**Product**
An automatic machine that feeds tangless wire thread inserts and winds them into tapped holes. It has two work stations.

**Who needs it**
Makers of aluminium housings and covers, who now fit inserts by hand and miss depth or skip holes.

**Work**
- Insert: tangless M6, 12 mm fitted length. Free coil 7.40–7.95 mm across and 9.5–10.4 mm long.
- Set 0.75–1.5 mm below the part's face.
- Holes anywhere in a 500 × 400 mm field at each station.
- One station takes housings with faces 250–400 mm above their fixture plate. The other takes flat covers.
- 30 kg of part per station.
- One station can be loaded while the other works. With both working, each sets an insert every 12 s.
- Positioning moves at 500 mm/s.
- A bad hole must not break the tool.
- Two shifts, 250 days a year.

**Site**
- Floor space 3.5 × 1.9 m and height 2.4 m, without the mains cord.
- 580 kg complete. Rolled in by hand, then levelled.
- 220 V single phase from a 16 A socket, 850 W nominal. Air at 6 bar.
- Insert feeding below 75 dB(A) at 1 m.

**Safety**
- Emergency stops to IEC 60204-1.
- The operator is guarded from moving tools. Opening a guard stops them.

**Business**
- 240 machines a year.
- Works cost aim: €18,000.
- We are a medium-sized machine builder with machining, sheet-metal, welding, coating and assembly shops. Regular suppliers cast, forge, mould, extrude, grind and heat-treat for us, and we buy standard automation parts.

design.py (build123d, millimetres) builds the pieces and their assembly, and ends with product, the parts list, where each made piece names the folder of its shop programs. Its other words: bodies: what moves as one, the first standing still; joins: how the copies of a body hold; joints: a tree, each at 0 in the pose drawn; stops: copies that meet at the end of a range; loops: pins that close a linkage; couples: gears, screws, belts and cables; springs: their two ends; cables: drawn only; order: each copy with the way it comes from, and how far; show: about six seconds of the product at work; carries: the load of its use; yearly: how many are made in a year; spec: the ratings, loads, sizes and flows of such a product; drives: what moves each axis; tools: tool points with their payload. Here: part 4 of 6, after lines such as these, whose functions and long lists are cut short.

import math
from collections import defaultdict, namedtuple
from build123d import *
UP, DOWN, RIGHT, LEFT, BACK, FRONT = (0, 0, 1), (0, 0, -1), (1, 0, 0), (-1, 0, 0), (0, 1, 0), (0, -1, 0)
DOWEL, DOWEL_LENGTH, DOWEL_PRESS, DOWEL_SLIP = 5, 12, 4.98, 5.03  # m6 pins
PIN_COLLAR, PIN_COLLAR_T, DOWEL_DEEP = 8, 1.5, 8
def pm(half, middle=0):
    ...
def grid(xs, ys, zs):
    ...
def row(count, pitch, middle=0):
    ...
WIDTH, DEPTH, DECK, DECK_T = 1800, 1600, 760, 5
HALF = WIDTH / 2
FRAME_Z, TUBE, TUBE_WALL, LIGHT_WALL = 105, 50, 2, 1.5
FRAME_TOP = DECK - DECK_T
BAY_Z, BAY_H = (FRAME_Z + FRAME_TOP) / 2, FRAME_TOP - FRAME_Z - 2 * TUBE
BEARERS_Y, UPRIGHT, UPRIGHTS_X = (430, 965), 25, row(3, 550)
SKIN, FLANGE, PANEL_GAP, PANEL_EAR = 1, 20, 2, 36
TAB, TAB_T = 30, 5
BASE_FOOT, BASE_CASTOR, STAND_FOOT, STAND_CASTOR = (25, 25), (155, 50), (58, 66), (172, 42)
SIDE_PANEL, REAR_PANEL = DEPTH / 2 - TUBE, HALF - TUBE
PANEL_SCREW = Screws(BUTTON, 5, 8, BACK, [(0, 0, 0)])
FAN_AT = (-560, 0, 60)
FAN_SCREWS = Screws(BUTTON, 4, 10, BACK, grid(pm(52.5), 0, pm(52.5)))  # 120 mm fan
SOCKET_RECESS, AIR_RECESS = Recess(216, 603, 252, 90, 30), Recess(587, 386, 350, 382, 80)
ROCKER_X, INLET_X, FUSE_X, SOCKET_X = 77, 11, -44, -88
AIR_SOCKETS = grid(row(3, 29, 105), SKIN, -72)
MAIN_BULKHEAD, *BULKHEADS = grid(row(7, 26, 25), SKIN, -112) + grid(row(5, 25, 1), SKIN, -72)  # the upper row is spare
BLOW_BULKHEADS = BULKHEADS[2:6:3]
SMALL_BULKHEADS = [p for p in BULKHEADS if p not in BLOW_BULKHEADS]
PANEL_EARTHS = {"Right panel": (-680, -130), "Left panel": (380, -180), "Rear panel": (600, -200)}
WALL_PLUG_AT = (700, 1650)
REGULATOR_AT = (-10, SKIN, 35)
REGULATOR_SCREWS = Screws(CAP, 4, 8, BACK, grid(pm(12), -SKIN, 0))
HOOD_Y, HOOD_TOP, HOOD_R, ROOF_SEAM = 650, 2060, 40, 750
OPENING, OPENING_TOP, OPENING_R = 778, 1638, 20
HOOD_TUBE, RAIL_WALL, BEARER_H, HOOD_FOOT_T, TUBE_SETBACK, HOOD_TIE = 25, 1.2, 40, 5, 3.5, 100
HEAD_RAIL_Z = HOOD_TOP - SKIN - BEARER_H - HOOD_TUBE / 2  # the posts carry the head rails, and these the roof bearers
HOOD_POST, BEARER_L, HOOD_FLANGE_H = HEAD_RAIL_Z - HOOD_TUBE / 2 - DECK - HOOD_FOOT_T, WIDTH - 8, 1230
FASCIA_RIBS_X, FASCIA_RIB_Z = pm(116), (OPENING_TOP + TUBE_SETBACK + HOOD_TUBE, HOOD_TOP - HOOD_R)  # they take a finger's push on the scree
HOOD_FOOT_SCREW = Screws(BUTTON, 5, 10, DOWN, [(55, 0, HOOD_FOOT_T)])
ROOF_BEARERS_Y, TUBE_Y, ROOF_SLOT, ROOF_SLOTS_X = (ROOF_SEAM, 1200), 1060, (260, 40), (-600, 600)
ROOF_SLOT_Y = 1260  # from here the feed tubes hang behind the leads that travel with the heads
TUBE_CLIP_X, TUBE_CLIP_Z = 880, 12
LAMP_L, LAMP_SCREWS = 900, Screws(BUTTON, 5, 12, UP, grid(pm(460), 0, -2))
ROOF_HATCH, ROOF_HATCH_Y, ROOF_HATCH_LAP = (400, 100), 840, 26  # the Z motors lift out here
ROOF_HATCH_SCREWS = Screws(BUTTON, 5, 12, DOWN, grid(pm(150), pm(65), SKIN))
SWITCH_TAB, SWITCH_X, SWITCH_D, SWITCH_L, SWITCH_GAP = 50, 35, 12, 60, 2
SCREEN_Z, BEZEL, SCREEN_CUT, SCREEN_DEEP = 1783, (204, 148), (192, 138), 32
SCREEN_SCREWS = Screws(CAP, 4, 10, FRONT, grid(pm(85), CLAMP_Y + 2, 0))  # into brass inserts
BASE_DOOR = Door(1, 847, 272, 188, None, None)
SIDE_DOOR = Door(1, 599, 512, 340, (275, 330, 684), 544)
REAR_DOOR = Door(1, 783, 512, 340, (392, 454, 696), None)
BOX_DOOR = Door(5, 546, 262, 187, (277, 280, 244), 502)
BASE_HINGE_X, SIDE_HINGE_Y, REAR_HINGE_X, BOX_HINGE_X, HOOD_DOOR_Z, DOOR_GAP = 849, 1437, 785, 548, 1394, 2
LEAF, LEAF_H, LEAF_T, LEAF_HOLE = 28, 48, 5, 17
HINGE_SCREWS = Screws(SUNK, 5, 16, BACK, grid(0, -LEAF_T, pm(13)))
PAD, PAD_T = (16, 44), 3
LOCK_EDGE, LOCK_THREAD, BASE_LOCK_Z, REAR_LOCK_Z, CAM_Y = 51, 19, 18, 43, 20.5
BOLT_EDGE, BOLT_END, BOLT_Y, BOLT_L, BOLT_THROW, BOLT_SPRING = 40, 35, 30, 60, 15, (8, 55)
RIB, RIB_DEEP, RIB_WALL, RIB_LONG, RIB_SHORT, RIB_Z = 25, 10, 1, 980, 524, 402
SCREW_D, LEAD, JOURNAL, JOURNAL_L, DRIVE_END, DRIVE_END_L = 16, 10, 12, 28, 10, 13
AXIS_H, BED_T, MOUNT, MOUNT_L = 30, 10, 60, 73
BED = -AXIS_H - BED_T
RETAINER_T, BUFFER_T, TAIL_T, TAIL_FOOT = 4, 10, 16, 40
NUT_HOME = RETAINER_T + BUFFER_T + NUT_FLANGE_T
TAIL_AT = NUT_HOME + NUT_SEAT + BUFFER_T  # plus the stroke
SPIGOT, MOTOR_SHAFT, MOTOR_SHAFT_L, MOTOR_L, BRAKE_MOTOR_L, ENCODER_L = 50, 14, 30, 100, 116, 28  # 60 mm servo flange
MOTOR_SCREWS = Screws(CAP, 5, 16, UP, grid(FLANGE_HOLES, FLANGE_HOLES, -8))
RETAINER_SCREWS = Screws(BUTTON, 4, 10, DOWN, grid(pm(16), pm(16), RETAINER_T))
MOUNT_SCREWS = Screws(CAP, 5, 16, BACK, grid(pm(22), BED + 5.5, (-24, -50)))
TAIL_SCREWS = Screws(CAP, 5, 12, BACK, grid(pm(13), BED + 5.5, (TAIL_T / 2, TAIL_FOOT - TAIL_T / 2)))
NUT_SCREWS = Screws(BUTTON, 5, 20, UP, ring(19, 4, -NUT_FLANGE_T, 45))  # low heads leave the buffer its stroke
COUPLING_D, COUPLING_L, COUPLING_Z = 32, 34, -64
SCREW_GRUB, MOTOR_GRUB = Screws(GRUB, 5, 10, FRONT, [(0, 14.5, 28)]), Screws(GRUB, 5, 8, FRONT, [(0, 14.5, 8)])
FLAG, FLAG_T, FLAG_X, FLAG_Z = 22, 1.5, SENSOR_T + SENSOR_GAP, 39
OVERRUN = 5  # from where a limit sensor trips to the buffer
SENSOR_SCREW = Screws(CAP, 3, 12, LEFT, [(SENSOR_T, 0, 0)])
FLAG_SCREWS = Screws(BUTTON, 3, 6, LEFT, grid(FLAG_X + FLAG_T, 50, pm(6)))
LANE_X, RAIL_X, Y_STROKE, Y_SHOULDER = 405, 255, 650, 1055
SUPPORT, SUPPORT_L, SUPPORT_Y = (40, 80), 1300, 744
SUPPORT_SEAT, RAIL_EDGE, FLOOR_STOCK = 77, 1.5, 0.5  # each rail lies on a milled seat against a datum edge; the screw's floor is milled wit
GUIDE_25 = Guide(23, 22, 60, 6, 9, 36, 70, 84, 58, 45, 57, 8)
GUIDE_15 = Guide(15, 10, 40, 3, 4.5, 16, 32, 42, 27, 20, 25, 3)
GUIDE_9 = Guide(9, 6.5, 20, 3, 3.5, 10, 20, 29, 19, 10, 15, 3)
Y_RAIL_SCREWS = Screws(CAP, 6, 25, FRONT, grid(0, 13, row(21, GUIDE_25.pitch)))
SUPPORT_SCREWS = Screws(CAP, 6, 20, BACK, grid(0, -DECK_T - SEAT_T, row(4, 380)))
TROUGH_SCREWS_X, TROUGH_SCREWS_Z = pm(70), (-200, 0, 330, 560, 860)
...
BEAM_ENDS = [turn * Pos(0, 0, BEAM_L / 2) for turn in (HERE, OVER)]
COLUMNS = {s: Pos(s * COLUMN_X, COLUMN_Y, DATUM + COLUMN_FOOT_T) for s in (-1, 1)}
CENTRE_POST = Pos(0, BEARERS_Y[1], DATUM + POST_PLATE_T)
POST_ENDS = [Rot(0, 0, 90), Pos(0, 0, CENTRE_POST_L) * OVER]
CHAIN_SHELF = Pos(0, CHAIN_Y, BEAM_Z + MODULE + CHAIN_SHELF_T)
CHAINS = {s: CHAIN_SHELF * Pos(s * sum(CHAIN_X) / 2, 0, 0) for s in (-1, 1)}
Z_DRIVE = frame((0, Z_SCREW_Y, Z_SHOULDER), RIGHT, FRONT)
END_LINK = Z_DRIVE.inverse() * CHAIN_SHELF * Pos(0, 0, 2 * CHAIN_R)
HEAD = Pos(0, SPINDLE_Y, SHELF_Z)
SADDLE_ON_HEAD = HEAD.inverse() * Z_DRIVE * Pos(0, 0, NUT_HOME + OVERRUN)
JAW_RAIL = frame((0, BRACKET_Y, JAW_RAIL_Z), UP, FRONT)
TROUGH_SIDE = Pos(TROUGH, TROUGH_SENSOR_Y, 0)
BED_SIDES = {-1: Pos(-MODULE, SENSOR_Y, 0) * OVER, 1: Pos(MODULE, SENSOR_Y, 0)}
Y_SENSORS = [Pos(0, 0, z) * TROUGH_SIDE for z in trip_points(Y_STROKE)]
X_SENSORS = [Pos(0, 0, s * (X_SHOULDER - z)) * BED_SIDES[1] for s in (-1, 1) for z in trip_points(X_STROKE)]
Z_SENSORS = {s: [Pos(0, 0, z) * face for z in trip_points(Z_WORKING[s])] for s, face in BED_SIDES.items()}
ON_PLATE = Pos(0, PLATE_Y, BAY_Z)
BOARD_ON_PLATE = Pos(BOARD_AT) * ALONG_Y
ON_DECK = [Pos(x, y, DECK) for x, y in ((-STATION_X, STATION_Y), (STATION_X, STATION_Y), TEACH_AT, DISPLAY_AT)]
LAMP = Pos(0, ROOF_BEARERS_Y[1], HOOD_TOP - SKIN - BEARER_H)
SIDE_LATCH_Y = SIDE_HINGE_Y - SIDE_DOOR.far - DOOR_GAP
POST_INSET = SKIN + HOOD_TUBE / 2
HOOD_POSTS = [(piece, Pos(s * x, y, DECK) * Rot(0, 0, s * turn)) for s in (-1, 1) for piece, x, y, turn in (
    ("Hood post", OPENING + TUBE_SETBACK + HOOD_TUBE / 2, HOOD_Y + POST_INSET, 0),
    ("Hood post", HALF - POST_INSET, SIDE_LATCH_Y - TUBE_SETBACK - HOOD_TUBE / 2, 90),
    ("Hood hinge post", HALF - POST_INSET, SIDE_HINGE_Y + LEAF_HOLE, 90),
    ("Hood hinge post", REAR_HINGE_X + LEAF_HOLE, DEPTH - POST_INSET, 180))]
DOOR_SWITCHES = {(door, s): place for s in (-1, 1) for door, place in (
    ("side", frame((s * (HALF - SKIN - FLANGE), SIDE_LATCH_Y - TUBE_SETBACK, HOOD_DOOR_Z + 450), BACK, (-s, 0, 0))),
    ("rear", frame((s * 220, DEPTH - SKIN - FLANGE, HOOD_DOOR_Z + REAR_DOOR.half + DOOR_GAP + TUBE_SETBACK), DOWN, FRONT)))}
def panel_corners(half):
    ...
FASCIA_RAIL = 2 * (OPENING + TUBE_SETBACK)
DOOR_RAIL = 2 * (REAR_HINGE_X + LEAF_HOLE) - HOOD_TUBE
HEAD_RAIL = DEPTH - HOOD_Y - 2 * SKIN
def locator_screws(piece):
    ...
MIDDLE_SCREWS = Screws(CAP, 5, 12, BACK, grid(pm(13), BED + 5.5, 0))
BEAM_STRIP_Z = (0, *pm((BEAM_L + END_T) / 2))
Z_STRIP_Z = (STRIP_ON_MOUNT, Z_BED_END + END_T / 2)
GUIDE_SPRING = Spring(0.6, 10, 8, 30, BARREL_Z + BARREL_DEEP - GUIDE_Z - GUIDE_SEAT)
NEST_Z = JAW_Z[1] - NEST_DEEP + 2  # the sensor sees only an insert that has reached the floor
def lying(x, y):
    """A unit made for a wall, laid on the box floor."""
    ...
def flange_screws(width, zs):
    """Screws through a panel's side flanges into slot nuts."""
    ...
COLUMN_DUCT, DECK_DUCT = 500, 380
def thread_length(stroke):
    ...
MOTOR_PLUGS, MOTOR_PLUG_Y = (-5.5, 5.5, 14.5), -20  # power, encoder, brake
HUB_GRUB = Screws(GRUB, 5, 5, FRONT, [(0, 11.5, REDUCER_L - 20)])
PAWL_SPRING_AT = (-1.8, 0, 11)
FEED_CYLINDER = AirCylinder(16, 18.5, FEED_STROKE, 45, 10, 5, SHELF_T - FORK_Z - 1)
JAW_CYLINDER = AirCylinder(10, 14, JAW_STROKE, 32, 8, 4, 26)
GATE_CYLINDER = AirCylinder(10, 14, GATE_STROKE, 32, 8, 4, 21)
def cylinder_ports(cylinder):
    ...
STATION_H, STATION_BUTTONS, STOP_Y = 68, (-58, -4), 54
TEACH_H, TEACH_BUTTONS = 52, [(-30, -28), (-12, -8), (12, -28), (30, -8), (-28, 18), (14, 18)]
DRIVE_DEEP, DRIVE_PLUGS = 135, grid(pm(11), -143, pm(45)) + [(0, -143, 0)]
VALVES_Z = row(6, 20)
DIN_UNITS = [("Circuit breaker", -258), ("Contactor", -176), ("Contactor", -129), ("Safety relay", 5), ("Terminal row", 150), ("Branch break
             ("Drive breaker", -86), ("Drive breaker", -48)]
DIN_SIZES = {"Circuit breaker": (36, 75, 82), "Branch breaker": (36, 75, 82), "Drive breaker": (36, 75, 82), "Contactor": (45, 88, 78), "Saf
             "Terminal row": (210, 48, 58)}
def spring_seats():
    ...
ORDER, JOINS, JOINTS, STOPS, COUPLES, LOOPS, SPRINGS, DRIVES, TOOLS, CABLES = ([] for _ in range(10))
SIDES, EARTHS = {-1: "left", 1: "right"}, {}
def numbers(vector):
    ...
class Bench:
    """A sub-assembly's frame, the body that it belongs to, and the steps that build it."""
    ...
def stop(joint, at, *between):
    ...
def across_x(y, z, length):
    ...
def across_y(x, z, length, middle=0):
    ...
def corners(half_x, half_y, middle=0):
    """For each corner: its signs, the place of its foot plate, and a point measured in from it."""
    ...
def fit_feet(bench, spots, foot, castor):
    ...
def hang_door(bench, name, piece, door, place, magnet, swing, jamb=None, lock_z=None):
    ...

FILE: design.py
def fit_base(shop):
    base = shop.aside()
    low, high = FRAME_Z + TUBE / 2, FRAME_TOP - TUBE / 2
    posts, sides, rails, member = {}, {}, {}, {low: "sill", high: "rail"}
    for sx in (-1, 1):  # MIG welded
        x = sx * (HALF - TUBE / 2)
        held = lambda y: [rails[y, z] for z in (low, high) if (y, z) in rails]
        posts[sx, -1] = base.fit("Base hinge post", Pos(x, TUBE / 2, FRAME_Z) if sx < 0 else Pos(x, TUBE / 2, FRAME_TOP) * OVER, RIGHT, weld=held(TUBE / 2))
        for z in (low, high):
            sides[sx, z] = base.fit("Base side " + member[z], across_y(x, z, DEPTH - 2 * TUBE, DEPTH / 2), RIGHT,
                                    weld=[posts[sx, -1]] + [rails[y, z] for y in BEARERS_Y if (y, z) in rails])
        posts[sx, 1] = base.fit("Base post", Pos(x, DEPTH - TUBE / 2, FRAME_Z), BACK, weld=[sides[sx, low], sides[sx, high], *held(DEPTH - TUBE / 2)])
        if sx < 0:
            for y, z, end in [(y, z, posts[sx, sy]) for sy, y in ((-1, TUBE / 2), (1, DEPTH - TUBE / 2)) for z in (low, high)] + [(BEARERS_Y[0], low, sides[sx, low])]:
                rails[y, z] = base.fit("Base long " + member[z], across_x(y, z, WIDTH - 2 * TUBE), RIGHT, weld=end)
    for sx, sy, place, _ in corners(HALF, DEPTH / 2, DEPTH / 2):
        base.fit("Base foot plate", place, DOWN, weld=[posts[sx, sy], rails[DEPTH / 2 + sy * (DEPTH - TUBE) / 2, low]])
    base.fit("Base floor", Pos(0, DEPTH / 2, FRAME_Z + TUBE), FRONT, DEPTH, weld=[rails[y, low] for y in (TUBE / 2, DEPTH - TUBE / 2)])
    uprights = [base.fit("Base upright", Pos(x, BEARERS_Y[0], FRAME_Z + TUBE), weld=rails[BEARERS_Y[0], low]) for x in UPRIGHTS_X]
    for y, under in zip(BEARERS_Y, (uprights, [])):
        rails[y, high] = base.fit("Base long rail", across_x(y, high, WIDTH - 2 * TUBE), weld=[sides[-1, high], sides[1, high], *under])
    panels = [("Right panel", SIDE_PANEL, frame((HALF, DEPTH / 2, BAY_Z), BACK, LEFT)), ("Left panel", SIDE_PANEL, frame((-HALF, DEPTH / 2, BAY_Z), FRONT, RIGHT)),
              ("Rear panel", REAR_PANEL, frame((0, DEPTH, BAY_Z), LEFT, FRONT))]
    for _, half, place in panels:  # the tabs are tacked while screwed to their panel
        for p in panel_corners(half):
            x, y, _ = base.at(place).point(p)
            base.at(place).fit("Tab", Pos(p) * Pos(0, SKIN, 0), FRONT, weld=posts[math.copysign(1, x), math.copysign(1, y - DEPTH / 2)])
    catches = {s: Pos(s * 150, SKIN + FLANGE, FRAME_TOP - TUBE - TAB / 2) for s in SIDES}
    for place in (*catches.values(), Pos(BASE_HINGE_X - BASE_DOOR.far + BOLT_EDGE, SKIN + FLANGE, FRAME_TOP - TUBE - TAB / 2)):
        base.fit("Tab", place, DOWN, weld=rails[TUBE / 2, high])
    base.at(frame((-600, BEARERS_Y[0] - TUBE / 2, high), RIGHT, BACK)).earth("frame", rails[BEARERS_Y[0], high])
    top = base.aside()
    deck = top.fit("Deck", Pos(0, DEPTH / 2, FRAME_TOP), weld=[sides[-1, high], sides[1, high]] + [name for (_, z), name in rails.items() if z == high])
    for s in SIDES:  # tacked while screwed to the deck
        for p in COLUMN_PADS:
            top.fit("Column pad", COLUMNS[s] * hand(s) * Pos(p), DOWN, weld=deck)
    lanes, sideways = [Pos(s * LANE_X, 0, 0) for s in SIDES], Rot(0, -90, 0)
    for piece, places in (("Support seat", [lane * place * Pos(0, 0, z) * sideways for lane in lanes for place in SUPPORTS for _, _, z in SUPPORT_SCREWS.points]),
                          ("Trough seat", [lane * Y_DRIVE * Pos(0, BED, z) * sideways for lane in lanes for z in TROUGH_SCREWS_Z]),
                          ("Column seat", [place * Pos(0, 0, -COLUMN_FOOT_T) * ALONG_Y for place in COLUMNS.values()]),
                          ("Post seat", [CENTRE_POST * Pos(0, 0, -POST_PLATE_T) * ALONG_Y])):
        JOINS.extend([name, deck, "weld"] for name in top.put([top.copy(piece, place) for place in places], UP))
    base.bring("deck", top)
    fit_feet(base, corners(HALF, DEPTH / 2, DEPTH / 2), BASE_FOOT, BASE_CASTOR)
    shop.bring("base", base)
    for piece, spots in (("Small bushing", SMALL_HOLES), ("Large bushing", [(x, RISER_Y) for x in pm(RISER_X)])):
        JOINS.extend([name, "Deck-1", "snap"] for name in shop.put([shop.copy(piece, Pos(x, y, DECK)) for x, y in spots], UP))
    return panels, {s: shop.fit("Door magnet", place, FRONT) for s, place in catches.items()}


def recess_place(recess):
    return frame((HALF - SKIN - recess.depth, recess.y, recess.z), FRONT, RIGHT)


def close_base(shop, panels, magnets):
    hinge = lambda s: frame((s * BASE_HINGE_X, 0, BAY_Z), (-s, 0, 0), BACK)
    hang_door(shop, "left base door", "Base lock door", BASE_DOOR, hinge(-1), magnets[-1], 180, "Base hinge post-1", BASE_LOCK_Z)
    hang_door(shop, "right base door", "Base door", BASE_DOOR, hinge(1), magnets[1], 180, "Base hinge post-2")
    for piece, half, place in panels:
        panel = shop.aside()
        sheet = panel.fit(piece, place)
        x, z = PANEL_EARTHS[piece]
        panel.at(place * Pos(x, SKIN, z) * hand(-1)).earth(piece.lower(), sheet, stud="Weld stud" if piece == "Left panel" else "Aluminium weld stud")
        if piece == "Left panel":
            fan = panel.at(place * Pos(FAN_AT))
            fan.fit("Cabinet fan", way=BACK)
            fan.screw(FAN_SCREWS)
        if piece == "Right panel":
            mains, air = panel.at(recess_place(SOCKET_RECESS)), panel.at(recess_place(AIR_RECESS))
            well = mains.fit("Socket recess", way=FRONT, weld=sheet)  # TIG tacks
            air.fit("Air recess", way=FRONT, weld=sheet)
            mains.fit("Rocker switch", Pos(ROCKER_X, SKIN, 0) * hand(-1), BACK, snap=well)
            inlet = mains.fit("Mains inlet", Pos(INLET_X, SKIN, 0) * hand(-1), BACK, snap=well)
            mains.fit("Mains plug", Pos(INLET_X, SKIN, 0) * hand(-1), BACK, press=inlet)  # plugged in by hand and held by its contacts
            for bench, part, nut, points in ((mains, "Fuse holder", "Panel nut M12", [(FUSE_X, SKIN, 0)]),
                                             (mains, "Round connector", "Panel nut M16", [(SOCKET_X, SKIN, 0)]),
                                             (air, "Feeder connector", "Panel nut M16", AIR_SOCKETS[:1]), (air, "Feeder outlet", "Outlet nut", AIR_SOCKETS[1:2]),
                                             (air, "Display connector", "Panel nut M16", AIR_SOCKETS[2:]), (air, "Bulkhead fitting", "Panel nut M12", SMALL_BULKHEADS),
                                             (air, "Blow bulkhead fitting", "Panel nut M14", BLOW_BULKHEADS),
                                             (air, "Main bulkhead fitting", "Panel nut M16", [MAIN_BULKHEAD])):
                bench.put([bench.copy(part, facing(p, BACK)) for p in points], BACK)
                bench.put([bench.copy(nut, facing((x, 0, z), FRONT)) for x, _, z in points], FRONT)
            regulator = air.aside(Pos(REGULATOR_AT))
            for part, way in (("Filter regulator", UP), ("Filter bowl", DOWN), ("Pressure gauge", BACK), ("Shut-off valve", RIGHT)):
                regulator.fit(part, way=way)
            air.bring("air service unit", regulator, BACK, 90)
            air.screw(REGULATOR_SCREWS, Pos(REGULATOR_AT))
        shop.at(place).bring(piece.lower(), panel, FRONT, 130)
        shop.at(place).screw(PANEL_SCREW._replace(points=panel_corners(half)))


def fit_controls(shop):
    plate = shop.aside(ON_PLATE)
    sheet = plate.fit("Electrical plate")
    for piece, p in [*(("Servo drive", p) for p in DRIVES_AT), ("Motion controller", CONTROLLER_AT), ("Power supply", SUPPLY_AT), ("Mains filter", FILTER_AT),
                     ("Dump valve", DUMP_VALVE_AT), *(("Valve manifold", p) for p in MANIFOLDS_AT)]:
        plate.rivet_nuts(UNIT_SCREWS, 2, sheet, Pos(p))
        plate.fit(piece, Pos(p), FRONT)
        plate.screw(UNIT_SCREWS, Pos(p))
    earth = plate.at(Pos(EARTH_AT))
    earth.rivet_nuts(EARTH_SCREW, 1.6, sheet, HERE)
    earth.earth("plate")
    din = plate.at(Pos(DIN_AT))
    din.rivet_nuts(DIN_SCREWS, 1, sheet, HERE)
    rail = din.fit("DIN rail", way=FRONT)
    din.screw(DIN_SCREWS)
    for piece, x in DIN_UNITS:
        din.fit(piece, Pos(x, 0, 0), FRONT, snap=rail)
    board = plate.at(BOARD_ON_PLATE)
    board.put([board.copy("Board spacer", Pos(x, y, BOARD_AT[1])) for x, y, _ in BOARD_HOLES], UP)
    board.screw(SPACER_SCREWS)
    board.fit("Brake board")
    board.screw(BOARD_SCREWS)
    for k, x in enumerate(UPRIGHTS_X, 1):
        shop.at(ON_PLATE).rivet_nuts(PLATE_SCREWS, PLATE_SKIN, f"Base upright-{k}", Pos(x, 0, 0))
    shop.bring("electrical plate", plate, FRONT, PLATE_Y + 20)
    shop.at(ON_PLATE).screw(PLATE_SCREWS, *[Pos(x, 0, 0) for x in UPRIGHTS_X])


def fit_screw_drive(bed, name, moves, carrier, stroke, travel, outward, motor="Servo motor", torque=1.27):
    """Builds a drive set and lays it in its bed. travel: where the nut stands from the motor's end; outward: the joint counts away from the motor."""
    spindle, axis = name + " screw", name[0]
    drive = bed.aside()
    turning, nut = drive.at(body=spindle), drive.aside(Pos(0, 0, NUT_HOME + travel), moves)
    drive.fit("Motor mount")
    for z in (-16, -8):
        drive.bearing("7001", z, spindle, UP)
    retainer = drive.fit("Bearing retainer")
    drive.screw(RETAINER_SCREWS)
    near = drive.fit("Buffer", Pos(0, 0, RETAINER_T), glue=retainer)
    screw, ball_nut = nut.unit([(f"{axis} ball screw", Pos(0, 0, -NUT_HOME - travel), spindle), f"{axis} ball nut"])
    slide = nut.fit(carrier, travel=stroke + 100)
    nut.screw(NUT_SCREWS)
    if carrier == "Saddle":
        nut.pins(WING_DOWELS, slide)
    drive.bring(name + " nut", nut)
    turning.fit("Bearing nut", Pos(0, 0, -16), DOWN, 70)
    turning.fit("Coupling", Pos(0, 0, COUPLING_Z), DOWN)
    turning.screw(SCREW_GRUB, Pos(0, 0, COUPLING_Z))
    flange = drive.at(Pos(0, 0, -MOUNT_L))
    by = flange.unit([motor, (motor + " rotor", HERE, spindle)], DOWN)
    flange.screw(MOTOR_SCREWS)
    turning.screw(MOTOR_GRUB, Pos(0, 0, COUPLING_Z))
    far = drive.fit("Buffer", Pos(0, 0, TAIL_AT + stroke - BUFFER_T))
    drive.fit("Tail support", Pos(0, 0, TAIL_AT + stroke), glue=far)
    drive.bearing("6900", thread_length(stroke), spindle, UP)
    turning.fit("Circlip", Pos(0, 0, thread_length(stroke) + 6), snap=screw)
    bed.bring(name + " drive", drive, BACK)
    bed.screw(MOUNT_SCREWS)
    bed.screw(TAIL_SCREWS, Pos(0, 0, TAIL_AT + stroke))
    sign = 1 if outward else -1
    # From buffer to buffer; the limit sensors stop it OVERRUN short of each
    bed.joint(name, "slide", moves, (0, 0, sign), (0, 0, NUT_HOME + travel), range=sorted([-sign * travel, sign * (stroke - travel)]))
    bed.joint(spindle, "hinge", spindle, UP)
    stop(name, -sign * travel, ball_nut, near)
    stop(name, sign * (stroke - travel), slide, far)
    COUPLES.append({"follows": spindle, "drive": name, "ratio": -sign * 360 / LEAD, "between": [screw, ball_nut], "unit": True})
    thrust = round(0.9 * 2 * math.pi * torque * 1000 / LEAD)
    DRIVES.append({"joint": name, "by": by, "rated": thrust, "peak": 3 * thrust, "speed": 3000 * LEAD / 60, "brake": motor == "Brake motor"})


def fit_sensors(bed, places, flags):
    """flags: {body: place}"""
    for place in places:
        bed.at(place).fit("Limit sensor", way=RIGHT, travel=20)
        bed.screw(SENSOR_SCREW, place)
    for body, place in flags.items():
        bed.at(place, body).fit("Sensor flag", way=RIGHT, travel=20)
        bed.at(place, body).screw(FLAG_SCREWS)


def fit_y_axis(shop, side):
    name, body = f"Y {SIDES[side]}", f"{SIDES[side]} table"
    lane = shop.at(Pos(side * LANE_X, 0, 0))
    for place in SUPPORTS:
        support = lane.at(place)
        profile = support.fit("Rail support", way=BACK)  # pushed against its seats' datum edges
        support.screw(SUPPORT_SCREWS, clear=(0, -100, 0))
        for turn in (HERE, OVER):
            support.at(turn).fit("Support cap", Pos(0, 0, SUPPORT_L / 2), press=profile)
        support.at(Pos(0, SUPPORT_SEAT, 0)).rail("Y", GUIDE_25, Y_RAIL_SCREWS, [(SUPPORT_Y - y, body) for y in pm(BLOCKS_Y, TABLE_Y)])
    module = lane.aside(Y_DRIVE)
    module.fit("Trough")
    fit_screw_drive(module, name, body, "Yoke", Y_STROKE, Y_STROKE - OVERRUN, False)
    fit_sensors(module, Y_SENSORS, {body: Pos(0, 0, NUT_HOME + Y_STROKE - OVERRUN + FLAG_Z) * TROUGH_SIDE})
    for end in TROUGH_ENDS:
        module.at(end).fit("Trough cap")
        module.screw(CAP_SCREWS, end)
    lane.bring(name + " module", module)
    trough = lane.at(Y_DRIVE)
    trough.screw(TROUGH_SCREWS)
    trough.fit("Trough cover", way=BACK)
    trough.screw(CROWN_SCREWS, *TROUGH_ENDS)
    lane.fit("Chain tray", TRAY_AT)
    lane.screw(TRAY_SCREWS, TRAY_AT)
    lane.fit("Table chain", Y_CHAIN)
    lane.screw(Y_CHAIN_SCREWS, Y_CHAIN)
    table, blocks = lane.at(ON_TABLE, body), [Pos(p) for p in grid(pm(RAIL_X), pm(BLOCKS_Y), 0)]
    table.put([table.copy("Block riser", place) for place in blocks], UP)
    top = table.aside()
    plate = top.fit("Table")
    top.fit("Table chain end link", Y_END_LINK, DOWN)
    top.screw(END_LINK_SCREWS, Y_END_LINK)
    sensor = top.aside(facing((*PART_SENSOR_AT, PART_SENSOR_Z), DOWN))
    sensor.fit("Fixture sensor")
    sensor.fit("Sensor nut", Pos(0, 0, PART_SENSOR_Z), DOWN)
    top.bring(body + " sensor", sensor, DOWN)
    table.bring(body, top)
    table.screw(BLOCK_SCREWS, *blocks)
    table.screw(YOKE_SCREWS, YOKE_ON_TABLE)
    table.at(Pos(0, 0, TABLE_T)).pins(FIXTURE_DOWELS, plate)
    TOOLS.append({"on": plate, "at": table.point((0, 0, TABLE_T + FIXTURE_T)), "payload_kg": 30})
    fit_fixture(table.at(Pos(0, 0, TABLE_T)), side < 0)


def fit_fixture(table, raised):
    lift = Pos(0, 0, FIXTURE_T + POST_L) if raised else HERE
    if raised:
        stand = table.aside()
        stand.fit("Post base plate")
        stand.put([stand.copy("Fixture post", Pos(x, y, FIXTURE_T)) for x, y, _ in POSTS], UP)
        stand.screw(POST_SCREWS)
        table.bring("fixture stand", stand)
        table.screw(FIXTURE_SCREWS)
    top = table.aside(lift)
    top.fit("Raised fixture plate" if raised else "Low fixture plate")
    for x, y in HIGH_PINS if raised else LOW_PINS:
        top.fit("Locating pin", Pos(x, y, FIXTURE_T))
        top.screw(PIN_SCREW, Pos(x, y, 0))
    table.bring(table.body + " fixture", top)
    table.screw(POST_TOP_SCREWS if raised else FIXTURE_SCREWS, lift)
    for piece, x, y, turn in HIGH_LOCATORS if raised else LOW_LOCATORS:
        bar = table.at(lift * Pos(x, y, FIXTURE_T) * Rot(0, 0, turn))
        bar.fit(piece)
        bar.screw(locator_screws(piece))


def x_travel(side):
    return X_SHOULDER - NUT_HOME - SADDLE_L / 2 + HEAD_SHIFT - HEADS_X[side]


def fit_gantry(shop):
    for s in SIDES:
        column = shop.aside(COLUMNS[s])
        column.fit("Column")
        column.fit("Column foot", hand(s), DOWN)
        column.screw(COLUMN_SCREWS)
        shop.bring(f"{SIDES[s]} column", column)
        shop.screw(COLUMN_FOOT_SCREWS, COLUMNS[s] * hand(s))
    post = shop.aside(CENTRE_POST)
    post.fit("Centre post")
    for end in POST_ENDS:
        post.at(end).fit("Post plate", way=DOWN)
        post.screw(CORE_SCREW, end)
    shop.bring("centre post", post)
    shop.screw(POST_PLATE_SCREWS, CENTRE_POST * POST_ENDS[0])
    beam = shop.aside(BEAM)
    beam.fit("Beam")
    saddles = {s: X_DRIVES[s] * Pos(0, 0, NUT_HOME + x_travel(s)) for s in SIDES}
    for x in pm(RAILS_X):
        beam.at(Pos(x, 0, 0)).rail("X", GUIDE_15, X_RAIL_SCREWS,
                                   [((saddles[s] * Pos(0, 0, z)).position.Z, f"{SIDES[s]} carriage") for s in SIDES for _, _, z in SADDLE_BLOCKS[:2]])
    for s, word in SIDES.items():
        fit_screw_drive(beam.at(X_DRIVES[s]), f"X {word}", f"{word} carriage", "Saddle", X_STROKE, x_travel(s), s < 0)
        beam.at(saddles[s], f"{word} carriage").screw(SADDLE_SCREWS)
    beam.fit("Cover block", way=BACK)
    beam.screw(MIDDLE_SCREWS)
    for end in BEAM_ENDS:
        beam.at(end).fit("Beam end plate")
        beam.screw(END_SCREWS, end)
    beam.fit("Beam cover", way=BACK)
    beam.screw(STRIP_SCREWS, *[Pos(0, 0, z) for z in BEAM_STRIP_Z])
    fit_sensors(beam, X_SENSORS, {f"{word} carriage": saddles[s] * Pos(0, 0, FLAG_Z) * BED_SIDES[-s] for s, word in SIDES.items()})
    shop.bring("beam", beam)
    shop.screw(BEAM_SCREWS, *COLUMNS.values())
    shop.screw(POST_PLATE_SCREWS, CENTRE_POST * POST_ENDS[1])
    shop.fit("Chain shelf", CHAIN_SHELF)
    shop.screw(CHAIN_SHELF_SCREWS, CHAIN_SHELF)
    for k, s in enumerate(SIDES, 1):
        shop.fit("Cable chain", CHAINS[s])
        shop.screw(CHAIN_SCREWS, CHAINS[s])
        shop.fit("Column duct", COLUMNS[s] * Pos(-s * 20, COLUMN / 2, 130), BACK, glue=f"Column-{k}")  # self-adhesive
        shop.fit("Deck duct", across_y(s * DUCT_X, DECK, DECK_DUCT, 1318), glue="Deck-1")
    return saddles


def fit_z_axis(shop, side, saddle):
    word = SIDES[side]
    cross = shop.at(BEAM * saddle, f"{word} carriage")
    cross.fit("Cross plate", way=BACK)
    cross.screw(WING_SCREWS)
    place = shop.at(Pos(side * HEADS_X[side], 0, 0) * Z_DRIVE, cross.body)
    module = place.aside()
    module.pins(Z_BED_DOWELS, module.fit("Z bed"))
    for x in pm(RAILS_X):
        module.at(Pos(x, 0, Z_RAIL_AT)).rail("Z", GUIDE_15, Z_RAIL_SCREWS, [(NUT_HOME + OVERRUN + z - Z_RAIL_AT, f"{word} head") for _, _, z in SADDLE_BLOCKS[:2]])
    fit_screw_drive(module, f"Z {word}", f"{word} head", "Saddle", Z_STROKE, OVERRUN, True, "Brake motor", 0.64)
    module.at(Pos(0, 0, NUT_HOME + OVERRUN), f"{word} head").screw(SADDLE_SCREWS)
    module.fit("Z end plate", Pos(0, 0, Z_BED_END))
    module.screw(END_SCREWS, Pos(0, 0, Z_BED_END))
    module.fit("Chain arm", way=FRONT)
    module.screw(ARM_SCREWS)
    module.at(END_LINK).fit("Chain end link")
    module.screw(END_LINK_SCREWS, END_LINK)
    module.nuts("Nut M4", END_LINK_SCREWS, 4, END_LINK)
    fit_sensors(module, Z_SENSORS[side], {f"{word} head": Pos(0, 0, NUT_HOME + OVERRUN + FLAG_Z) * BED_SIDES[side]})
    place.bring(f"Z {word} module", module, BACK, 150)
    place.screw(Z_BED_SCREWS)
    place.fit("Z cover", way=BACK)
    place.screw(STRIP_SCREWS, *[Pos(0, 0, z) for z in Z_STRIP_Z])


def fit_cylinder(bench, piece, cylinder, name, out, rest=None):
    """Screws a cylinder in by its nose. out: it is drawn extended, and its joint counts inward. rest: the two copies of an outside stop at 0."""
    by = bench.unit([piece, (piece + " rod", Pos(0, 0, cylinder.stroke * out), name)], DOWN, cylinder.reach + cylinder.stroke + 10)
    bench.joint(name, "slide", name, DOWN if out else UP, range=[0, cylinder.stroke])
    stop(name, 0, *(rest or by))
    stop(name, cylinder.stroke, *by)
    area = math.pi / 4 * (cylinder.bore ** 2 - cylinder.rod ** 2)
    DRIVES.append({"joint": name, "by": by, "rated": round(0.5 * area), "peak": round(0.6 * area), "speed": 300})


FEED_PLACE = Pos(0, FEED_Y, SHELF_T) * OVER
JAW_PLACES = {side: Plane((side * (LUG_X - LUG_T / 2), *JAW_ROD), ports, (side, 0, 0)).location for side, ports in ((-1, BACK), (1, UP))}
SPINDLE_MOTOR = Pos(0, 0, REDUCER_Z + REDUCER_L) * OVER

GRIP_PLACE = frame((0, -NEST_D / 2 - GRIP_CLEAR - GRIP_REACH, GRIP_Z), RIGHT, DOWN)


def fit_tool(head, word):
    body, sleeve, pawl = f"{word} mandrel", f"{word} guide sleeve", f"{word} pawl"
    clutch = head.at(Pos(0, 0, CHUCK_Z), f"{word} quill")
    clutch.joint(f"{word} slip clutch", "hinge", body, DOWN, holds_by=clutch.unit(["Clutch body", ("Clutch hub", HERE, body)], DOWN, 30))
    clutch.screw(CHUCK_GRUB)
    tool = head.aside(Pos(0, 0, TIP_Z), body)
    mandrel, hook, spring = tool.unit(["Mandrel", ("Pawl", HERE, pawl), ("Pawl spring", facing(PAWL_SPRING_AT, RIGHT))])
    tool.joint(pawl, "hinge", pawl, BACK, (0.4, 0, PIVOT_Z), range=[0, PAWL_SWING], holds_by="load")
    stop(pawl, 0, hook, mandrel)
    SPRINGS.append({"copy": spring, "from": [body, tool.point(PAWL_SPRING_AT)], "to": [pawl, tool.point((0.8, 0, PAWL_SPRING_AT[2]))]})
    nose = tool.aside()
    barrel = nose.fit("Tool barrel", Pos(0, 0, BARREL_Z))
    spring = nose.fit("Sleeve spring", Pos(0, 0, GUIDE_Z + GUIDE_SEAT), DOWN)
    guide = nose.at(body=sleeve).fit("Guide sleeve", Pos(0, 0, GUIDE_Z), DOWN)
    contact = nose.fit("Contact ring", Pos(0, 0, BARREL_Z - RING_T), DOWN, press=barrel)
    tool.bring(word + " depth stop", nose)
    tool.fit("Thin nut M6", Pos(0, 0, BARREL_Z + BARREL_L))
    tool.joint(sleeve, "slide", sleeve, UP, (0, 0, 20), range=[0, GUIDE_TRAVEL])
    stop(sleeve, 0, guide, contact)
    stop(sleeve, GUIDE_TRAVEL, guide, barrel)
    low, high = grid(0, 0, (GUIDE_Z + GUIDE_SEAT, GUIDE_Z + GUIDE_SEAT + GUIDE_SPRING.fitted))
    SPRINGS.append({"copy": spring, "from": [body, tool.point(high)], "to": [sleeve, tool.point(low)]})
    head.bring(word + " tool", tool, DOWN, 30)
    clutch.at(body=body).screw(CLUTCH_GRUB)
    TOOLS.append({"on": mandrel, "at": tool.point(), "payload_kg": 2})


def fit_grip(jaw, name):
    grip = jaw.aside(GRIP_PLACE)
    by = grip.unit(["Grip cylinder", ("Grip pin", HERE, name)])
    grip.fit("Grip nut", Pos(0, 0, JAW_FRONT - GRIP_PLACE.position.Y) * OVER)
    jaw.bring(name, grip, FRONT, 30)
    grip.joint(name, "slide", name, UP, range=[0, GRIP_STROKE])
    for at in (0, GRIP_STROKE):
        stop(name, at, *by)
    DRIVES.append({"joint": name, "by": by, "rated": 10, "peak": 13, "speed": 300})


def fit_nose(head, side):
    word, nose = SIDES[side], head.aside()
    nose.fit("Nose bracket", HERE if side > 0 else Pos(0, BRACKET_Y + HEAD_BACK, 0) * hand(side))
    nose.at(Pos(side * JAW_STROKE / 2, 0, 0) * JAW_RAIL).rail("Jaw", GUIDE_9, JAW_RAIL_SCREWS, [(side * JAW_STROKE / 2, word + " jaw")])
    jaw = nose.at(Pos(side * JAW_STROKE, 0, 0), word + " jaw")
    nose.fit("Cylinder lug", Pos(side * LUG_X, 0, 0), FRONT)
    nose.screw(LUG_SCREWS, Pos(side * LUG_X, 0, 0))
    fit_cylinder(nose.at(JAW_PLACES[side]), "Jaw cylinder", JAW_CYLINDER, jaw.body, True)
    jaw.fit("Thin nut M4", facing((-JAW_HALF * side, *JAW_ROD), (-side, 0, 0)), (side, 0, 0))
    jaw.fit("Receiving jaw", way=(side, 0, 0))
    jaw.screw(JAW_SCREWS)
    fit_grip(jaw, word + " grip")
    jaw.fit("Fibre sensor", facing((side * (NEST_D / 2 + 0.5), 0, NEST_Z), (side, 0, 0)), (side, 0, 0))
    nose.fit("Inlet block", Pos(side * JAW_STROKE, 0, 0), (side, 0, 0))
    nose.screw(INLET_SCREWS, Pos(side * JAW_STROKE, 0, 0))
    nose.fit("Feed tube fitting", Pos(side * JAW_STROKE, 0, INLET_TOP))
    head.bring(word + " nose", nose)
    head.steps[-1] = {"put": head.steps[-1]["put"], "path": [[0, -DOWEL_DEEP, 0], [side * 200, 0, 0]]}  # in from the side, then back onto its pins


def fit_head(shop, side):
    word = SIDES[side]
    spindle, rotor, quill, feed = (f"{word} {part}" for part in ("spindle", "spindle motor", "quill", "feed"))
    place = shop.at(Pos(side * HEADS_X[side], 0, 0) * HEAD, word + " head")
    head = place.aside()
    head.fit("Spindle housing", Pos(0, 0, HOUSING_Z))
    gear = head.aside(Pos(0, 0, REDUCER_Z))
    _, output, hub = gear.unit(["Reducer case", ("Reducer output", HERE, spindle), ("Reducer input", HERE, rotor)])
    gear.at(body=spindle).fit("Parallel key", way=RIGHT, press=output)
    motor = gear.at(Pos(0, 0, REDUCER_L) * OVER)
    by = motor.unit([("Servo motor", hand(-1)), ("Servo motor rotor", HERE, rotor)], DOWN)
    motor.screw(MOTOR_SCREWS)
    gear.at(body=rotor).screw(HUB_GRUB)
    head.bring(word + " gear motor", gear)
    head.screw(REDUCER_SCREWS, Pos(0, 0, REDUCER_Z))
    head.fit("Bearing spacer", Pos(0, 0, HOUSING_Z + BEARING_SPAN), DOWN, 130)
    cartridge = head.aside(Pos(0, 0, SLEEVE_Z), spindle)
    sleeve = cartridge.fit("Drive sleeve")
    for z, way in ((HOUSING_Z, DOWN), (HOUSING_Z + BEARING_SPAN - 7, UP)):
        JOINS.append([cartridge.at(body=head.body).bearing("6806", z - SLEEVE_Z, spindle, way)[0], sleeve, "press"])
    cartridge.unit(["Spline nut", "Spline key", ("Spline shaft", Pos(0, 0, -SLEEVE_Z), quill)], DOWN, 110)
    cartridge.screw(SPLINE_GRUB)
    head.bring(spindle, cartridge, DOWN, 130)
    base = head.aside(Pos(0, 0, SHELF_T))
    flange = base.fit("Housing base")
    for x, y, _ in HOUSING_DOWELS:
        base.fit("Long dowel", Pos(x, y, -DOWEL_LENGTH / 2), press=flange)
    head.bring(word + " housing base", base, DOWN, 70)
    head.fit("Shelf", way=DOWN)
    head.screw(HOUSING_SCREWS)
    head.joint(spindle, "hinge", spindle, DOWN, (0, 0, HOUSING_Z))
    head.joint(rotor, "hinge", rotor, DOWN, (0, 0, REDUCER_Z + REDUCER_L))
    head.at(body=spindle).joint(quill, "slide", quill, DOWN, (0, 0, HOUSING_Z), range=[0, FEED_STROKE])
    COUPLES.append({"follows": rotor, "drive": spindle, "ratio": RATIO, "between": [hub, output], "unit": True})
    DRIVES.append({"joint": spindle, "by": by, "rated": 9, "peak": 27, "speed": SPINDLE_SPEED})
    fit_cylinder(head.at(FEED_PLACE * hand(-side)), "Feed cylinder", FEED_CYLINDER, feed, False)
    head.at(body=feed).fit("Thin nut M5", Pos(0, FEED_Y, FORK_Z + FORK_T), DOWN)
    fork = head.aside(Pos(0, 0, FORK_Z), feed)
    fork.fit("Feed fork")
    fork.bearing("6901", FORK_T - 6, quill, UP)
    fork.fit("Fork plate")
    fork.screw(FORK_SCREWS)
    head.bring(word + " fork", fork, DOWN)
    LOOPS.append({"between": [quill, feed], "at": fork.point((0, 0, FORK_T - 3)), "axis": [0, 0, 1]})
    chuck = head.at(Pos(0, 0, CHUCK_Z), quill)
    chuck.fit("Chuck pin", facing(CHUCK_PIN, BACK), FRONT, press=chuck.fit("Chuck", way=DOWN))
    fit_tool(head, word)
    back, outboard = head.aside(), Pos(side * BRACKET_X, 0, 0)
    plate = back.fit("Head plate")
    back.pins(SHELF_DOWELS, plate)
    back.at(outboard).pins(BRACKET_DOWELS, plate)
    head.bring(word + " head plate", back, BACK)
    head.screw(SHELF_SCREWS)
    head.fit("Head cover", Pos(0, 0, HOUSING_Z), FRONT, 110)
    for screws in COVER_SCREWS:
        head.screw(screws, Pos(0, 0, HOUSING_Z))
    fit_nose(head, side)
    head.screw(BRACKET_SCREWS, outboard)
    head.fit("Check valve", outboard, FRONT)
    head.screw(CHECK_SCREWS, outboard)
    place.bring(head.body, head, FRONT)
    place.screw(WING_SCREWS, SADDLE_ON_HEAD)


def fit_hood(shop):
    hood = shop.aside()  # the skins are spot welded at their flanges, and plug welded to the frame
    front = hood.fit("Hood front", Pos(0, HOOD_Y, DECK))
    sides = {s: hood.fit("Hood side", Pos(s * (HALF - SKIN / 2), HOOD_Y, DECK), (s, 0, 0), weld=front) for s in SIDES}
    rails = [hood.fit("Head rail", across_y(s * (HALF - POST_INSET), HEAD_RAIL_Z, HEAD_RAIL, (DEPTH + HOOD_Y) / 2), (-s, 0, 0), weld=sides[s]) for s in SIDES]
    back = hood.fit("Hood back", Pos(0, DEPTH - SKIN, DECK), BACK, weld=sides.values())
    posts = []
    for (piece, place), skin in zip(HOOD_POSTS, [skin for s in SIDES for skin in (front, sides[s], sides[s], back)]):
        posts.append(hood.at(place).fit(piece, Pos(0, 0, HOOD_FOOT_T), BACK, 30, weld=skin))
        hood.at(place).fit("Hood foot", Rot(0, 0, 90), DOWN, weld=posts[-1])
    edge = TUBE_SETBACK + HOOD_TUBE / 2
    fascia = hood.fit("Fascia rail", across_x(HOOD_Y + POST_INSET, OPENING_TOP + edge, FASCIA_RAIL), BACK, weld=[front, posts[0], posts[4]])
    for x in FASCIA_RIBS_X:
        hood.fit("Fascia rib", Pos(x, HOOD_Y + SKIN + RIB_DEEP / 2, FASCIA_RIB_Z[0]), BACK, weld=[front, fascia])
    sill, lintel = (hood.fit("Hood door rail", across_x(DEPTH - POST_INSET, z, DOOR_RAIL), FRONT, weld=[back, posts[3], posts[7]])
                    for z in pm(REAR_DOOR.half + DOOR_GAP + edge, HOOD_DOOR_Z))
    catches = {}
    for s, post in zip(SIDES, (posts[1], posts[5])):
        catches["side", s] = frame((s * (HALF - SKIN - FLANGE), SIDE_LATCH_Y - TUBE_SETBACK + TAB / 2, HOOD_DOOR_Z - 200), (0, s, 0), (-s, 0, 0))
        catches["rear", s] = frame((s * 220, DEPTH - SKIN - FLANGE, HOOD_DOOR_Z - REAR_DOOR.half - DOOR_GAP - TUBE_SETBACK + TAB / 2), LEFT, FRONT)
        hood.at(catches["side", s]).fit("Hood tab", way=BACK, weld=post)
        hood.at(catches["rear", s]).fit("Hood tab", way=BACK, weld=sill)
        hood.at(DOOR_SWITCHES["side", s]).fit("Switch tab", way=BACK, weld=post)
        hood.at(DOOR_SWITCHES["rear", s]).fit("Switch tab", way=BACK, weld=lintel)
    keeper = catches["rear", 1]
    hood.at(Pos(REAR_HINGE_X - REAR_DOOR.far + BOLT_EDGE - keeper.position.X, 0, 0) * keeper).fit("Hood tab", way=BACK, weld=sill)
    hood.at(frame((TUBE - HALF, DEPTH - SKIN, DECK + 90), UP, BACK)).earth("hood", back, stud="Aluminium weld stud")
    for s, rail, (first, *middle, last) in zip(SIDES, rails, (posts[:4], posts[4:])):
        JOINS.extend([rail, post, "weld"] for post in middle)
        for y, post, way in ((HOOD_Y + POST_INSET, first, BACK), (DEPTH - POST_INSET, last, UP)):
            hood.fit("Hood tie", Pos(s * (HALF - SKIN - HOOD_TUBE - HOOD_TIE / 2), 0, 0) * across_x(y, HEAD_RAIL_Z, HOOD_TIE), way, 150, weld=[rail, post])
    bearers = [hood.fit("Roof bearer", across_x(y, HOOD_TOP - SKIN - BEARER_H / 2, BEARER_L), BACK, weld=rails) for y in ROOF_BEARERS_Y]
    JOINS.append([bearers[0], front, "weld"])
    roof = hood.fit("Hood roof", Pos(0, ROOF_SEAM, HOOD_TOP - SKIN), weld=[front, back, *sides.values(), *bearers])
    for x in ROOF_SLOTS_X:
        hood.fit("Roof grommet", Pos(x, ROOF_SLOT_Y, HOOD_TOP), snap=roof)
    hood.fit("Tube clip", Pos(TUBE_CLIP_X, TUBE_Y, HOOD_TOP), glue=roof)  # self-adhesive
    hatch = hood.at(Pos(0, ROOF_HATCH_Y, HOOD_TOP))
    hatch.rivet_nuts(ROOF_HATCH_SCREWS, SKIN, roof, HERE)
    hatch.fit("Roof hatch")
    hatch.screw(ROOF_HATCH_SCREWS)
    for place in DOOR_SWITCHES.values():
        switch = hood.at(place * Pos(SWITCH_X, 0, 0))
        switch.fit("Door switch", facing((0, SWITCH_GAP - FLANGE, 0), BACK), BACK)
        switch.fit("Panel nut M12", facing((0, 0, 0), FRONT), FRONT)
        switch.fit("Panel nut M12", facing((0, PAD_T, 0), BACK), BACK)
    hood.rivet_nuts(LAMP_SCREWS, 2, bearers[1], LAMP)
    hood.fit("Hood lamp", LAMP, DOWN)
    hood.screw(LAMP_SCREWS, LAMP)
    screen = hood.at(Pos(0, HOOD_Y, SCREEN_Z))
    screen.unit(["Touchscreen", "Touchscreen glass"], FRONT)
    screen.fit("Screen clamp", way=BACK)
    screen.screw(SCREEN_SCREWS)
    magnets = {key: hood.at(place).fit("Door magnet", way=FRONT) for key, place in catches.items()}
    shop.bring("hood", hood, UP, HOOD_TOP - DECK)
    for _, place in HOOD_POSTS:
        shop.screw(HOOD_FOOT_SCREW, place * Rot(0, 0, 90), clear=(-math.copysign(100, place.position.X), 0, 350))
    hinge = lambda s: frame((s * REAR_HINGE_X, DEPTH, HOOD_DOOR_Z), (-s, 0, 0), FRONT)
    hang_door(shop, "left rear door", "Rear lock door", REAR_DOOR, hinge(-1), magnets["rear", -1], 180, posts[3], REAR_LOCK_Z)
    hang_door(shop, "right rear door", "Rear door", REAR_DOOR, hinge(1), magnets["rear", 1], 180, posts[7])
    for s, swing, jamb in ((-1, 180, posts[2]), (1, 12, posts[6])):  # the right door also opens 180 once the feeder cabinet is rolled away
        hang_door(shop, f"{SIDES[s]} side door", "Side door", SIDE_DOOR, frame((s * HALF, SIDE_HINGE_Y, HOOD_DOOR_Z), FRONT, (-s, 0, 0)), magnets["side", s], swing, jamb)


def fit_deck_boxes(shop):
    station = ["Button station", *[("Station button", Pos(0, y, STATION_H)) for y in STATION_BUTTONS],
               *[(part, Pos(0, STOP_Y, STATION_H)) for part in ("Stop collar", "Stop mushroom")]]
    teach = ["Teach box", "Teach plug", ("Teach knob", facing((26, -50, 22), FRONT)), *[("Teach button", Pos(x, y, TEACH_H)) for x, y in TEACH_BUTTONS]]
    for place, parts in zip(ON_DECK, (station, station, teach, ["Torque display", "Display bezel", "Display glass"])):
        shop.at(place).unit(parts)
        shop.screw(BOX_FOOT_SCREWS, place * hand(place.position.X), clear=(0, 0, -100))


def fit_stand(cabinet):
    stand = cabinet.aside()  # MIG welded
    low, high = FRAME_Z + STAND_TUBE / 2, STAND_TOP - STAND_TUBE / 2
    legs, rails, cross = {}, {}, {}
    for sx in (-1, 1):
        x = sx * CORNER[0]
        held = lambda sy: [rails[sy, z] for z in (low, high) if (sy, z) in rails]
        legs[sx, -1] = stand.fit("Stand leg", Pos(x, -CORNER[1], FRAME_Z), RIGHT, weld=held(-1))
        for z, piece in ((low, "Stand cross rail"), (high, "Stand bearer")):
            cross[sx, z] = stand.fit(piece, across_y(x, z, SPAN[1]), BACK, weld=legs[sx, -1])
        legs[sx, 1] = stand.fit("Stand leg", Pos(x, CORNER[1], FRAME_Z), BACK, weld=[cross[sx, low], cross[sx, high], *held(1)])
        if sx < 0:
            for sy in (-1, 1):
                for z in (low, high):
                    rails[sy, z] = stand.fit("Stand long rail", across_x(sy * CORNER[1], z, SPAN[0]), RIGHT, weld=legs[sx, sy])
    cross[0, low] = stand.fit("Stand cross rail", across_y(0, low, SPAN[1]), weld=[rails[-1, low], rails[1, low]])
    for s, piece in zip(SIDES, ("Stand shelf", "Right stand shelf")):
        stand.fit(piece, frame((0, 0, SHELF_TOP), RIGHT, DOWN), weld=[cross[s, low], cross[0, low], rails[-1, low], rails[1, low]])
    cross[0, high] = stand.fit("Stand bearer", across_y(0, high, SPAN[1]), weld=[rails[-1, high], rails[1, high]])
    for sx, sy, place, _ in corners(FEEDER[0] / 2, FEEDER[1] / 2):
        stand.fit("Stand foot plate", place, DOWN, weld=[legs[sx, sy], rails[sy, low]])
    fit_feet(stand, corners(FEEDER[0] / 2, FEEDER[1] / 2), STAND_FOOT, STAND_CASTOR)
    for s in (-1, 0, 1):
        stand.rivet_nuts(BOX_FLOOR_SCREWS, BOX_FLOOR_T, cross[s, high], Pos(s * CORNER[0], 0, STAND_TOP))
    stand.fit("Air tank", Pos(*TANK_AT, SHELF_TOP), BACK, 260)
    stand.screw(TANK_SCREWS, Pos(*TANK_AT, SHELF_TOP))
    cabinet.bring("feeder stand", stand)


GATE_PLACE = frame((GATE_END, sum(GATE_Y) / 2, INSERT_Z), UP, BACK)


def along_spiral(angle):
    return Pos(0, 0, SPIRAL_PITCH * angle / 360) * Rot(0, 0, angle)


def fit_bowl_feeder(floor, word):
    floor.unit(["Vibrator base", "Vibrator coil", "Vibrator top", *[("Vibrator spring", place) for place in spring_seats()],
                *[("Vibrator foot", Pos(x, y, 0)) for x, y, _ in VIBRATOR_SCREWS.points]])
    floor.screw(VIBRATOR_SCREWS)
    bowl = floor.aside(Pos(0, 0, BOWL_Z))
    wall = bowl.fit("Bowl")  # TIG welded
    bowl.fit("Bowl gutter", travel=100, weld=wall)
    bowl.fit("Bowl spiral", travel=100, weld=wall)
    bowl.fit("Bowl selector", along_spiral(SPIRAL_END), weld=wall)
    climb = math.degrees(math.atan2(SPIRAL_PITCH, 2 * math.pi * BOWL_R))
    bowl.fit("Bowl wiper", along_spiral(WIPER_ANGLE) * Pos(0, 0, SPIRAL_Z + WIPER_GAP) * Rot(climb, 0, 0), weld=wall)
    floor.bring(word + " bowl", bowl)
    floor.fit("Bowl cone", Pos(0, 0, BOWL_Z + BOWL_T), UP, 100)
    floor.screw(BOWL_SCREW, Pos(0, 0, BOWL_Z + BOWL_T))
    line, name = floor.aside(), word + " escapement"
    line.fit("Track bridge")
    line.fit("Escapement body")
    line.screw(GATE_BODY_SCREWS)
    gate = line.at(body=name).fit("Escapement gate", Pos(TRACK_X, sum(GATE_Y) / 2, INSERT_Z))
    fit_cylinder(line.at(GATE_PLACE), "Gate cylinder", GATE_CYLINDER, name, True, [gate, *line.screw(GATE_STOP)])
    line.fit("Feed tube fitting", facing((TRACK_X + GATE_STROKE, GATE_BODY[1], INSERT_Z), BACK), BACK)
    line.fit("Escapement lid")
    line.screw(GATE_LID_SCREWS)
    line.fit("Linear vibrator")
    line.screw(LINEAR_SCREWS)
    line.fit("Blow fitting", facing((TRACK_X + GATE_STROKE, GATE_BODY[0], INSERT_Z), FRONT), FRONT)
    line.fit("Straight track")
    line.screw(TRACK_SCREWS)
    line.fit("Fibre sensor", facing((TRACK_X + 5, 200, INSERT_Z - 1), RIGHT), RIGHT)
    floor.bring(word + " track", line, BACK)
    floor.screw(BRIDGE_SCREWS)


def fit_sound_box(cabinet):
    box = cabinet.aside(Pos(0, 0, BOX_Z))
    under = box.at(Pos(0, 0, -BOX_FLOOR_T))
    under.fit("Box floor")
    for word, (x, y, turn) in zip(SIDES.values(), BOWLS):
        fit_bowl_feeder(box.at(Pos(x, y, 0) * Rot(0, 0, turn)), word)
    under.fit("Large bushing", Pos(*FEEDER_HOLE, BOX_FLOOR_T), snap="Box floor-1")
    for x, y in FEEDER_CONTROLLERS:
        under.fit("Feeder controller", lying(x, y))
        under.screw(UNIT_SCREWS._replace(length=8), lying(x, y))
    under.at(lying(*FEEDER_EARTH)).earth("feeder", screw=EARTH_SCREW._replace(length=8))
    catch = box.at(Pos(0, SKIN + FLANGE - FEEDER[1] / 2, 0))
    catch.fit("Door stop")
    catch.screw(STOP_SCREWS)
    magnets = dict(zip(SIDES, catch.put([catch.copy("Door magnet", Pos(p)) for p in STOP_MAGNETS], FRONT)))
    catch.put([catch.copy("Thin nut M5", facing((x, 3, z), BACK)) for x, _, z in STOP_MAGNETS], BACK)
    spots = grid(pm(CORNER[0]), pm(CORNER[1]), 0)
    posts = box.put([box.copy("Box post", Pos(p)) for p in spots], UP)
    box.screw(BOX_POST_SCREW, *map(Pos, spots))
    cabinet.bring("sound box", box)
    box = cabinet.at(Pos(0, 0, BOX_Z))
    box.screw(BOX_FLOOR_SCREWS, *[Pos(x, 0, -BOX_FLOOR_T) for x in (0, *pm(CORNER[0]))])
    walls = [("Box side panel", "Side lining", SPAN[1], frame((s * FEEDER[0] / 2, 0, BOX_H / 2), (0, s, 0), (-s, 0, 0))) for s in SIDES]
    walls.append(("Box back panel", "Back lining", SPAN[0], frame((0, FEEDER[1] / 2, BOX_H / 2), LEFT, FRONT)))
    doors = {s: frame((s * BOX_HINGE_X, -FEEDER[1] / 2, BOX_H / 2), (-s, 0, 0), BACK) for s in SIDES}
    behind = lambda place, screws: [place * frame(Vector(p) + Vector(screws.way) * BOX_SKIN, Vector(screws.way).cross(Vector(UP)), screws.way) for p in screws.points]
    nuts = [nut for _, _, width, place in walls for screws in flange_screws(width, BOX_PANEL_Z) for nut in behind(place, screws)]
    nuts += [place * Pos(-LEAF_HOLE, 0, z + p[2]) for place in doors.values() for z in pm(BOX_DOOR.hinges) for p in HINGE_SCREWS.points]
    for nut in sorted(nuts, key=lambda place: place.position.Z):
        box.fit("Slot nut", nut, UP, BOX_H + 50)
    for piece, foam, width, place in walls:
        wall = box.at(place)
        sheet = wall.fit(piece, way=FRONT)
        for screws in flange_screws(width, BOX_PANEL_Z):
            wall.screw(screws, clear=(0, 25, 0))
        wall.fit(foam, Pos(0, BOX_SKIN, 0), BACK, 30, glue=sheet)
    lid = frame((0, 0, BOX_TOP - BOX_Z), RIGHT, DOWN)
    z = BOX_H + PROFILE / 2
    for s, screws in zip(SIDES, flange_screws(SPAN[0], LID_Y)):
        for piece, length, place in (("Box long rail", SPAN[0], across_x(s * CORNER[1], z, SPAN[0])), ("Box cross rail", SPAN[1], across_y(s * CORNER[0], z, SPAN[1]))):
            rail = box.aside()
            name = rail.fit(piece, place)
            for nut in behind(lid, screws) if length == SPAN[1] else []:
                rail.fit("Slot nut", nut, (0, math.copysign(1, nut.position.Y), 0), 130)
            rail.screw(RAIL_END_SCREW, place, place * Pos(0, 0, length) * OVER)
            box.bring(name.lower(), rail)
    for (x, y, _), post in zip(spots, posts):
        box.fit("Profile cap", Pos(x, y, BOX_TOP - BOX_Z - PROFILE_CAP_T), press=post)
    cover = box.aside(lid)
    sheet = cover.fit("Box lid")
    under_lid = Pos(0, BOX_SKIN + RIB / 2, -CROSS_RIB_L / 2)
    cover.rivet_nuts(UPPER_STOP_SCREWS, UPPER_STOP_T, cover.fit("Lid rib", under_lid, BACK, weld=sheet), under_lid)  # TIG stitches
    box.bring("box lid", cover)
    for screws in flange_screws(SPAN[0], LID_Y):
        box.screw(screws, lid, clear=(0, 0, -80))
    box.at(lid).fit("Upper door stop", under_lid, BACK)
    box.screw(UPPER_STOP_SCREWS, lid * under_lid, clear=(0, 0, -80))
    for x, y in TUBE_HOLES:
        box.fit("Lid bushing", Pos(x, y, BOX_TOP - BOX_Z), snap=sheet)
    for x in pm(HATCH_X):
        hatch = box.aside(Pos(x, HATCH_Y, BOX_TOP - BOX_Z))
        name = hatch.fit("Hatch", rests=sheet)
        hatch.fit("Hatch spigot", Pos(0, 0, -HATCH_T), DOWN, glue=name)  # solvent cement
        hatch.fit("Pull handle", Pos(0, PULL_Y, HATCH_T))
        hatch.screw(PULL_SCREWS, Pos(0, PULL_Y, 0))
        box.bring(name.lower(), hatch)
    for s, swing in ((-1, 107), (1, 180)):  # the left door opens until it meets the base
        hang_door(box, f"{SIDES[s]} box door", "Box door", BOX_DOOR, doors[s], magnets[s], swing)


def assemble():
    shop = Bench(HERE, "frame", ORDER)
    panels, magnets = fit_base(shop)
    for side in SIDES:
        fit_y_axis(shop, side)
    for side, saddle in fit_gantry(shop).items():
        fit_z_axis(shop, side, saddle)
        fit_head(shop, side)
    fit_deck_boxes(shop)
    fit_controls(shop)
    fit_hood(shop)
    close_base(shop, panels, magnets)
    cabinet = shop.at(Pos(*FEEDER_AT))
    fit_stand(cabinet)
    fit_sound_box(cabinet)
    shop.fit("Wall plug", Pos(*WALL_PLUG_AT))


assemble()


# Leads and air tubes

POWER, SIGNAL, WIRE, SENSOR, AIR, MAIN_AIR = (6.5, "black rubber"), (5, "black rubber"), (3, "blue plastic"), (3, "black rubber"), (4, "black plastic"), (8, "clear")
EARTH, CLEAR_AIR, BLOW_AIR, BUS, FEED = (3, "#7fae2a plastic"), (4, "clear"), (6, "clear"), (4, "green plastic"), (FEED_TUBE, "clear")
CORD, MAINS, BRANCH, RED_WIRE, CHAIN_BAND = (8, "black rubber"), (9, "black rubber"), (7.5, "black rubber"), (3, "red plastic"), (CHAIN_SIDE, "black plastic")
LIVE, NEUTRAL = (3.5, "red plastic"), (3.5, "blue plastic")
OVER_PLATE = FRAME_TOP - TUBE - 12
CHAIN_Z = CHAIN_SHELF.position.Z + CHAIN_H / 2
CHAIN_LANES = {"power": (-45.5, -38, -32, -28, -24), "air": (-18, -13.5, -9, -4.5, 0, 4.5, 13.5), "signal": (25.5, 31.5, 36.5, 40.2, 43.9, 47.6)}  # parted by the dividers
INPUTS, OUTPUTS = (iter(grid(row(count, pitch, CONTROLLER_AT[0]), PLATE_Y - 52, BAY_Z + CONTROLLER_AT[2] + z)) for count, pitch, z in ((32, 7, 62), (10, 22, -62)))


def on(place, *points):
    return [(place * Pos(p)).position for p in points]


def lead(kind, *stops, bend=None):
    """A lead through corner points, each rounded to the bend radius; a body's name says that the points after it move with that body."""
    (d, finish), body, corners, through = kind, "frame", [], []
    for item in stops:
        if isinstance(item, str):
            body = item
        elif not corners or (Vector(*tuple(item)[:3]) - corners[-1][1]).length > 0.01:
            x, y, z, *radius = item
            corners.append((body, Vector(x, y, z), radius[0] if radius else bend or 5 * d))
    runs = [b[1] - a[1] for a, b in zip(corners, corners[1:])]
    cuts = [0] + [radius * math.tan(math.radians(a.get_angle(b)) / 2) for (_, _, radius), a, b in zip(corners[1:], runs, runs[1:])] + [0]
    room = [min(1, run.length / (a + b + 1e-9)) for run, a, b in zip(runs, cuts, cuts[1:])]
    cuts = [cut * min(a, b) for cut, a, b in zip(cuts, [1] + room, room + [1])]
    for k, run in enumerate(runs):
        for (body, p, _), cut in ((corners[k], cuts[k]), (corners[k + 1], -cuts[k + 1])):
            at = p + run.normalized() * cut
            if not through or (at - Vector(through[-1][1])).length > 1:
                through.append([body, numbers(at), numbers(run.normalized())])
    CABLES.append({"d": d, "finish": finish, "through": through})


def out_of(terminal, y):
    """Forward from a terminal on the electrical plate."""
    x, _, z = terminal
    return [terminal, (x, y, z)]


def over_plate(terminal, x, y, layer=0):
    """From a terminal up over the electrical plate, and under the deck to below a hole."""
    u, face, _ = terminal
    front, z = min(face, PLATE_Y - 52) - 40, OVER_PLATE - 6 * layer
    return [*out_of(terminal, front), (u, front, z), (u, y, z), (x, y, z)]


def patch(kind, a, b, y):
    """A lead between two terminals, in front of the electrical plate."""
    lead(kind, *out_of(a, y), *out_of(b, y)[::-1])


def drive_plug(k, plug):
    return on(ON_PLATE * Pos(DRIVES_AT[k]), DRIVE_PLUGS[("mains", "motor", "bus", "encoder", "torque off").index(plug)])[0]


def din_terminal(k, x, top=True):
    piece, middle = DIN_UNITS[k]
    _, deep, h = DIN_SIZES[piece]
    return on(ON_PLATE * Pos(DIN_AT), (middle + x, -0.65 * deep, 0.38 * h * (1 if top else -1)))[0]


def board_plug(name):
    return on(ON_PLATE * BOARD_ON_PLATE, (*BOARD_PLUGS[name], BOARD_T + 10))[0]


def valve_port(manifold, valve, x):
    return on(ON_PLATE * Pos(MANIFOLDS_AT[manifold]), (x, -52, VALVES_Z[valve]))[0]


def motor_plug(place, length, k):
    return on(place, (MOTOR_PLUGS[k], MOTOR_PLUG_Y, ENCODER_L / 2 - length))[0]


def air_port(place, cylinder, k, out=0):
    return on(place, (15 + out, 0, cylinder_ports(cylinder)[k]))[0]
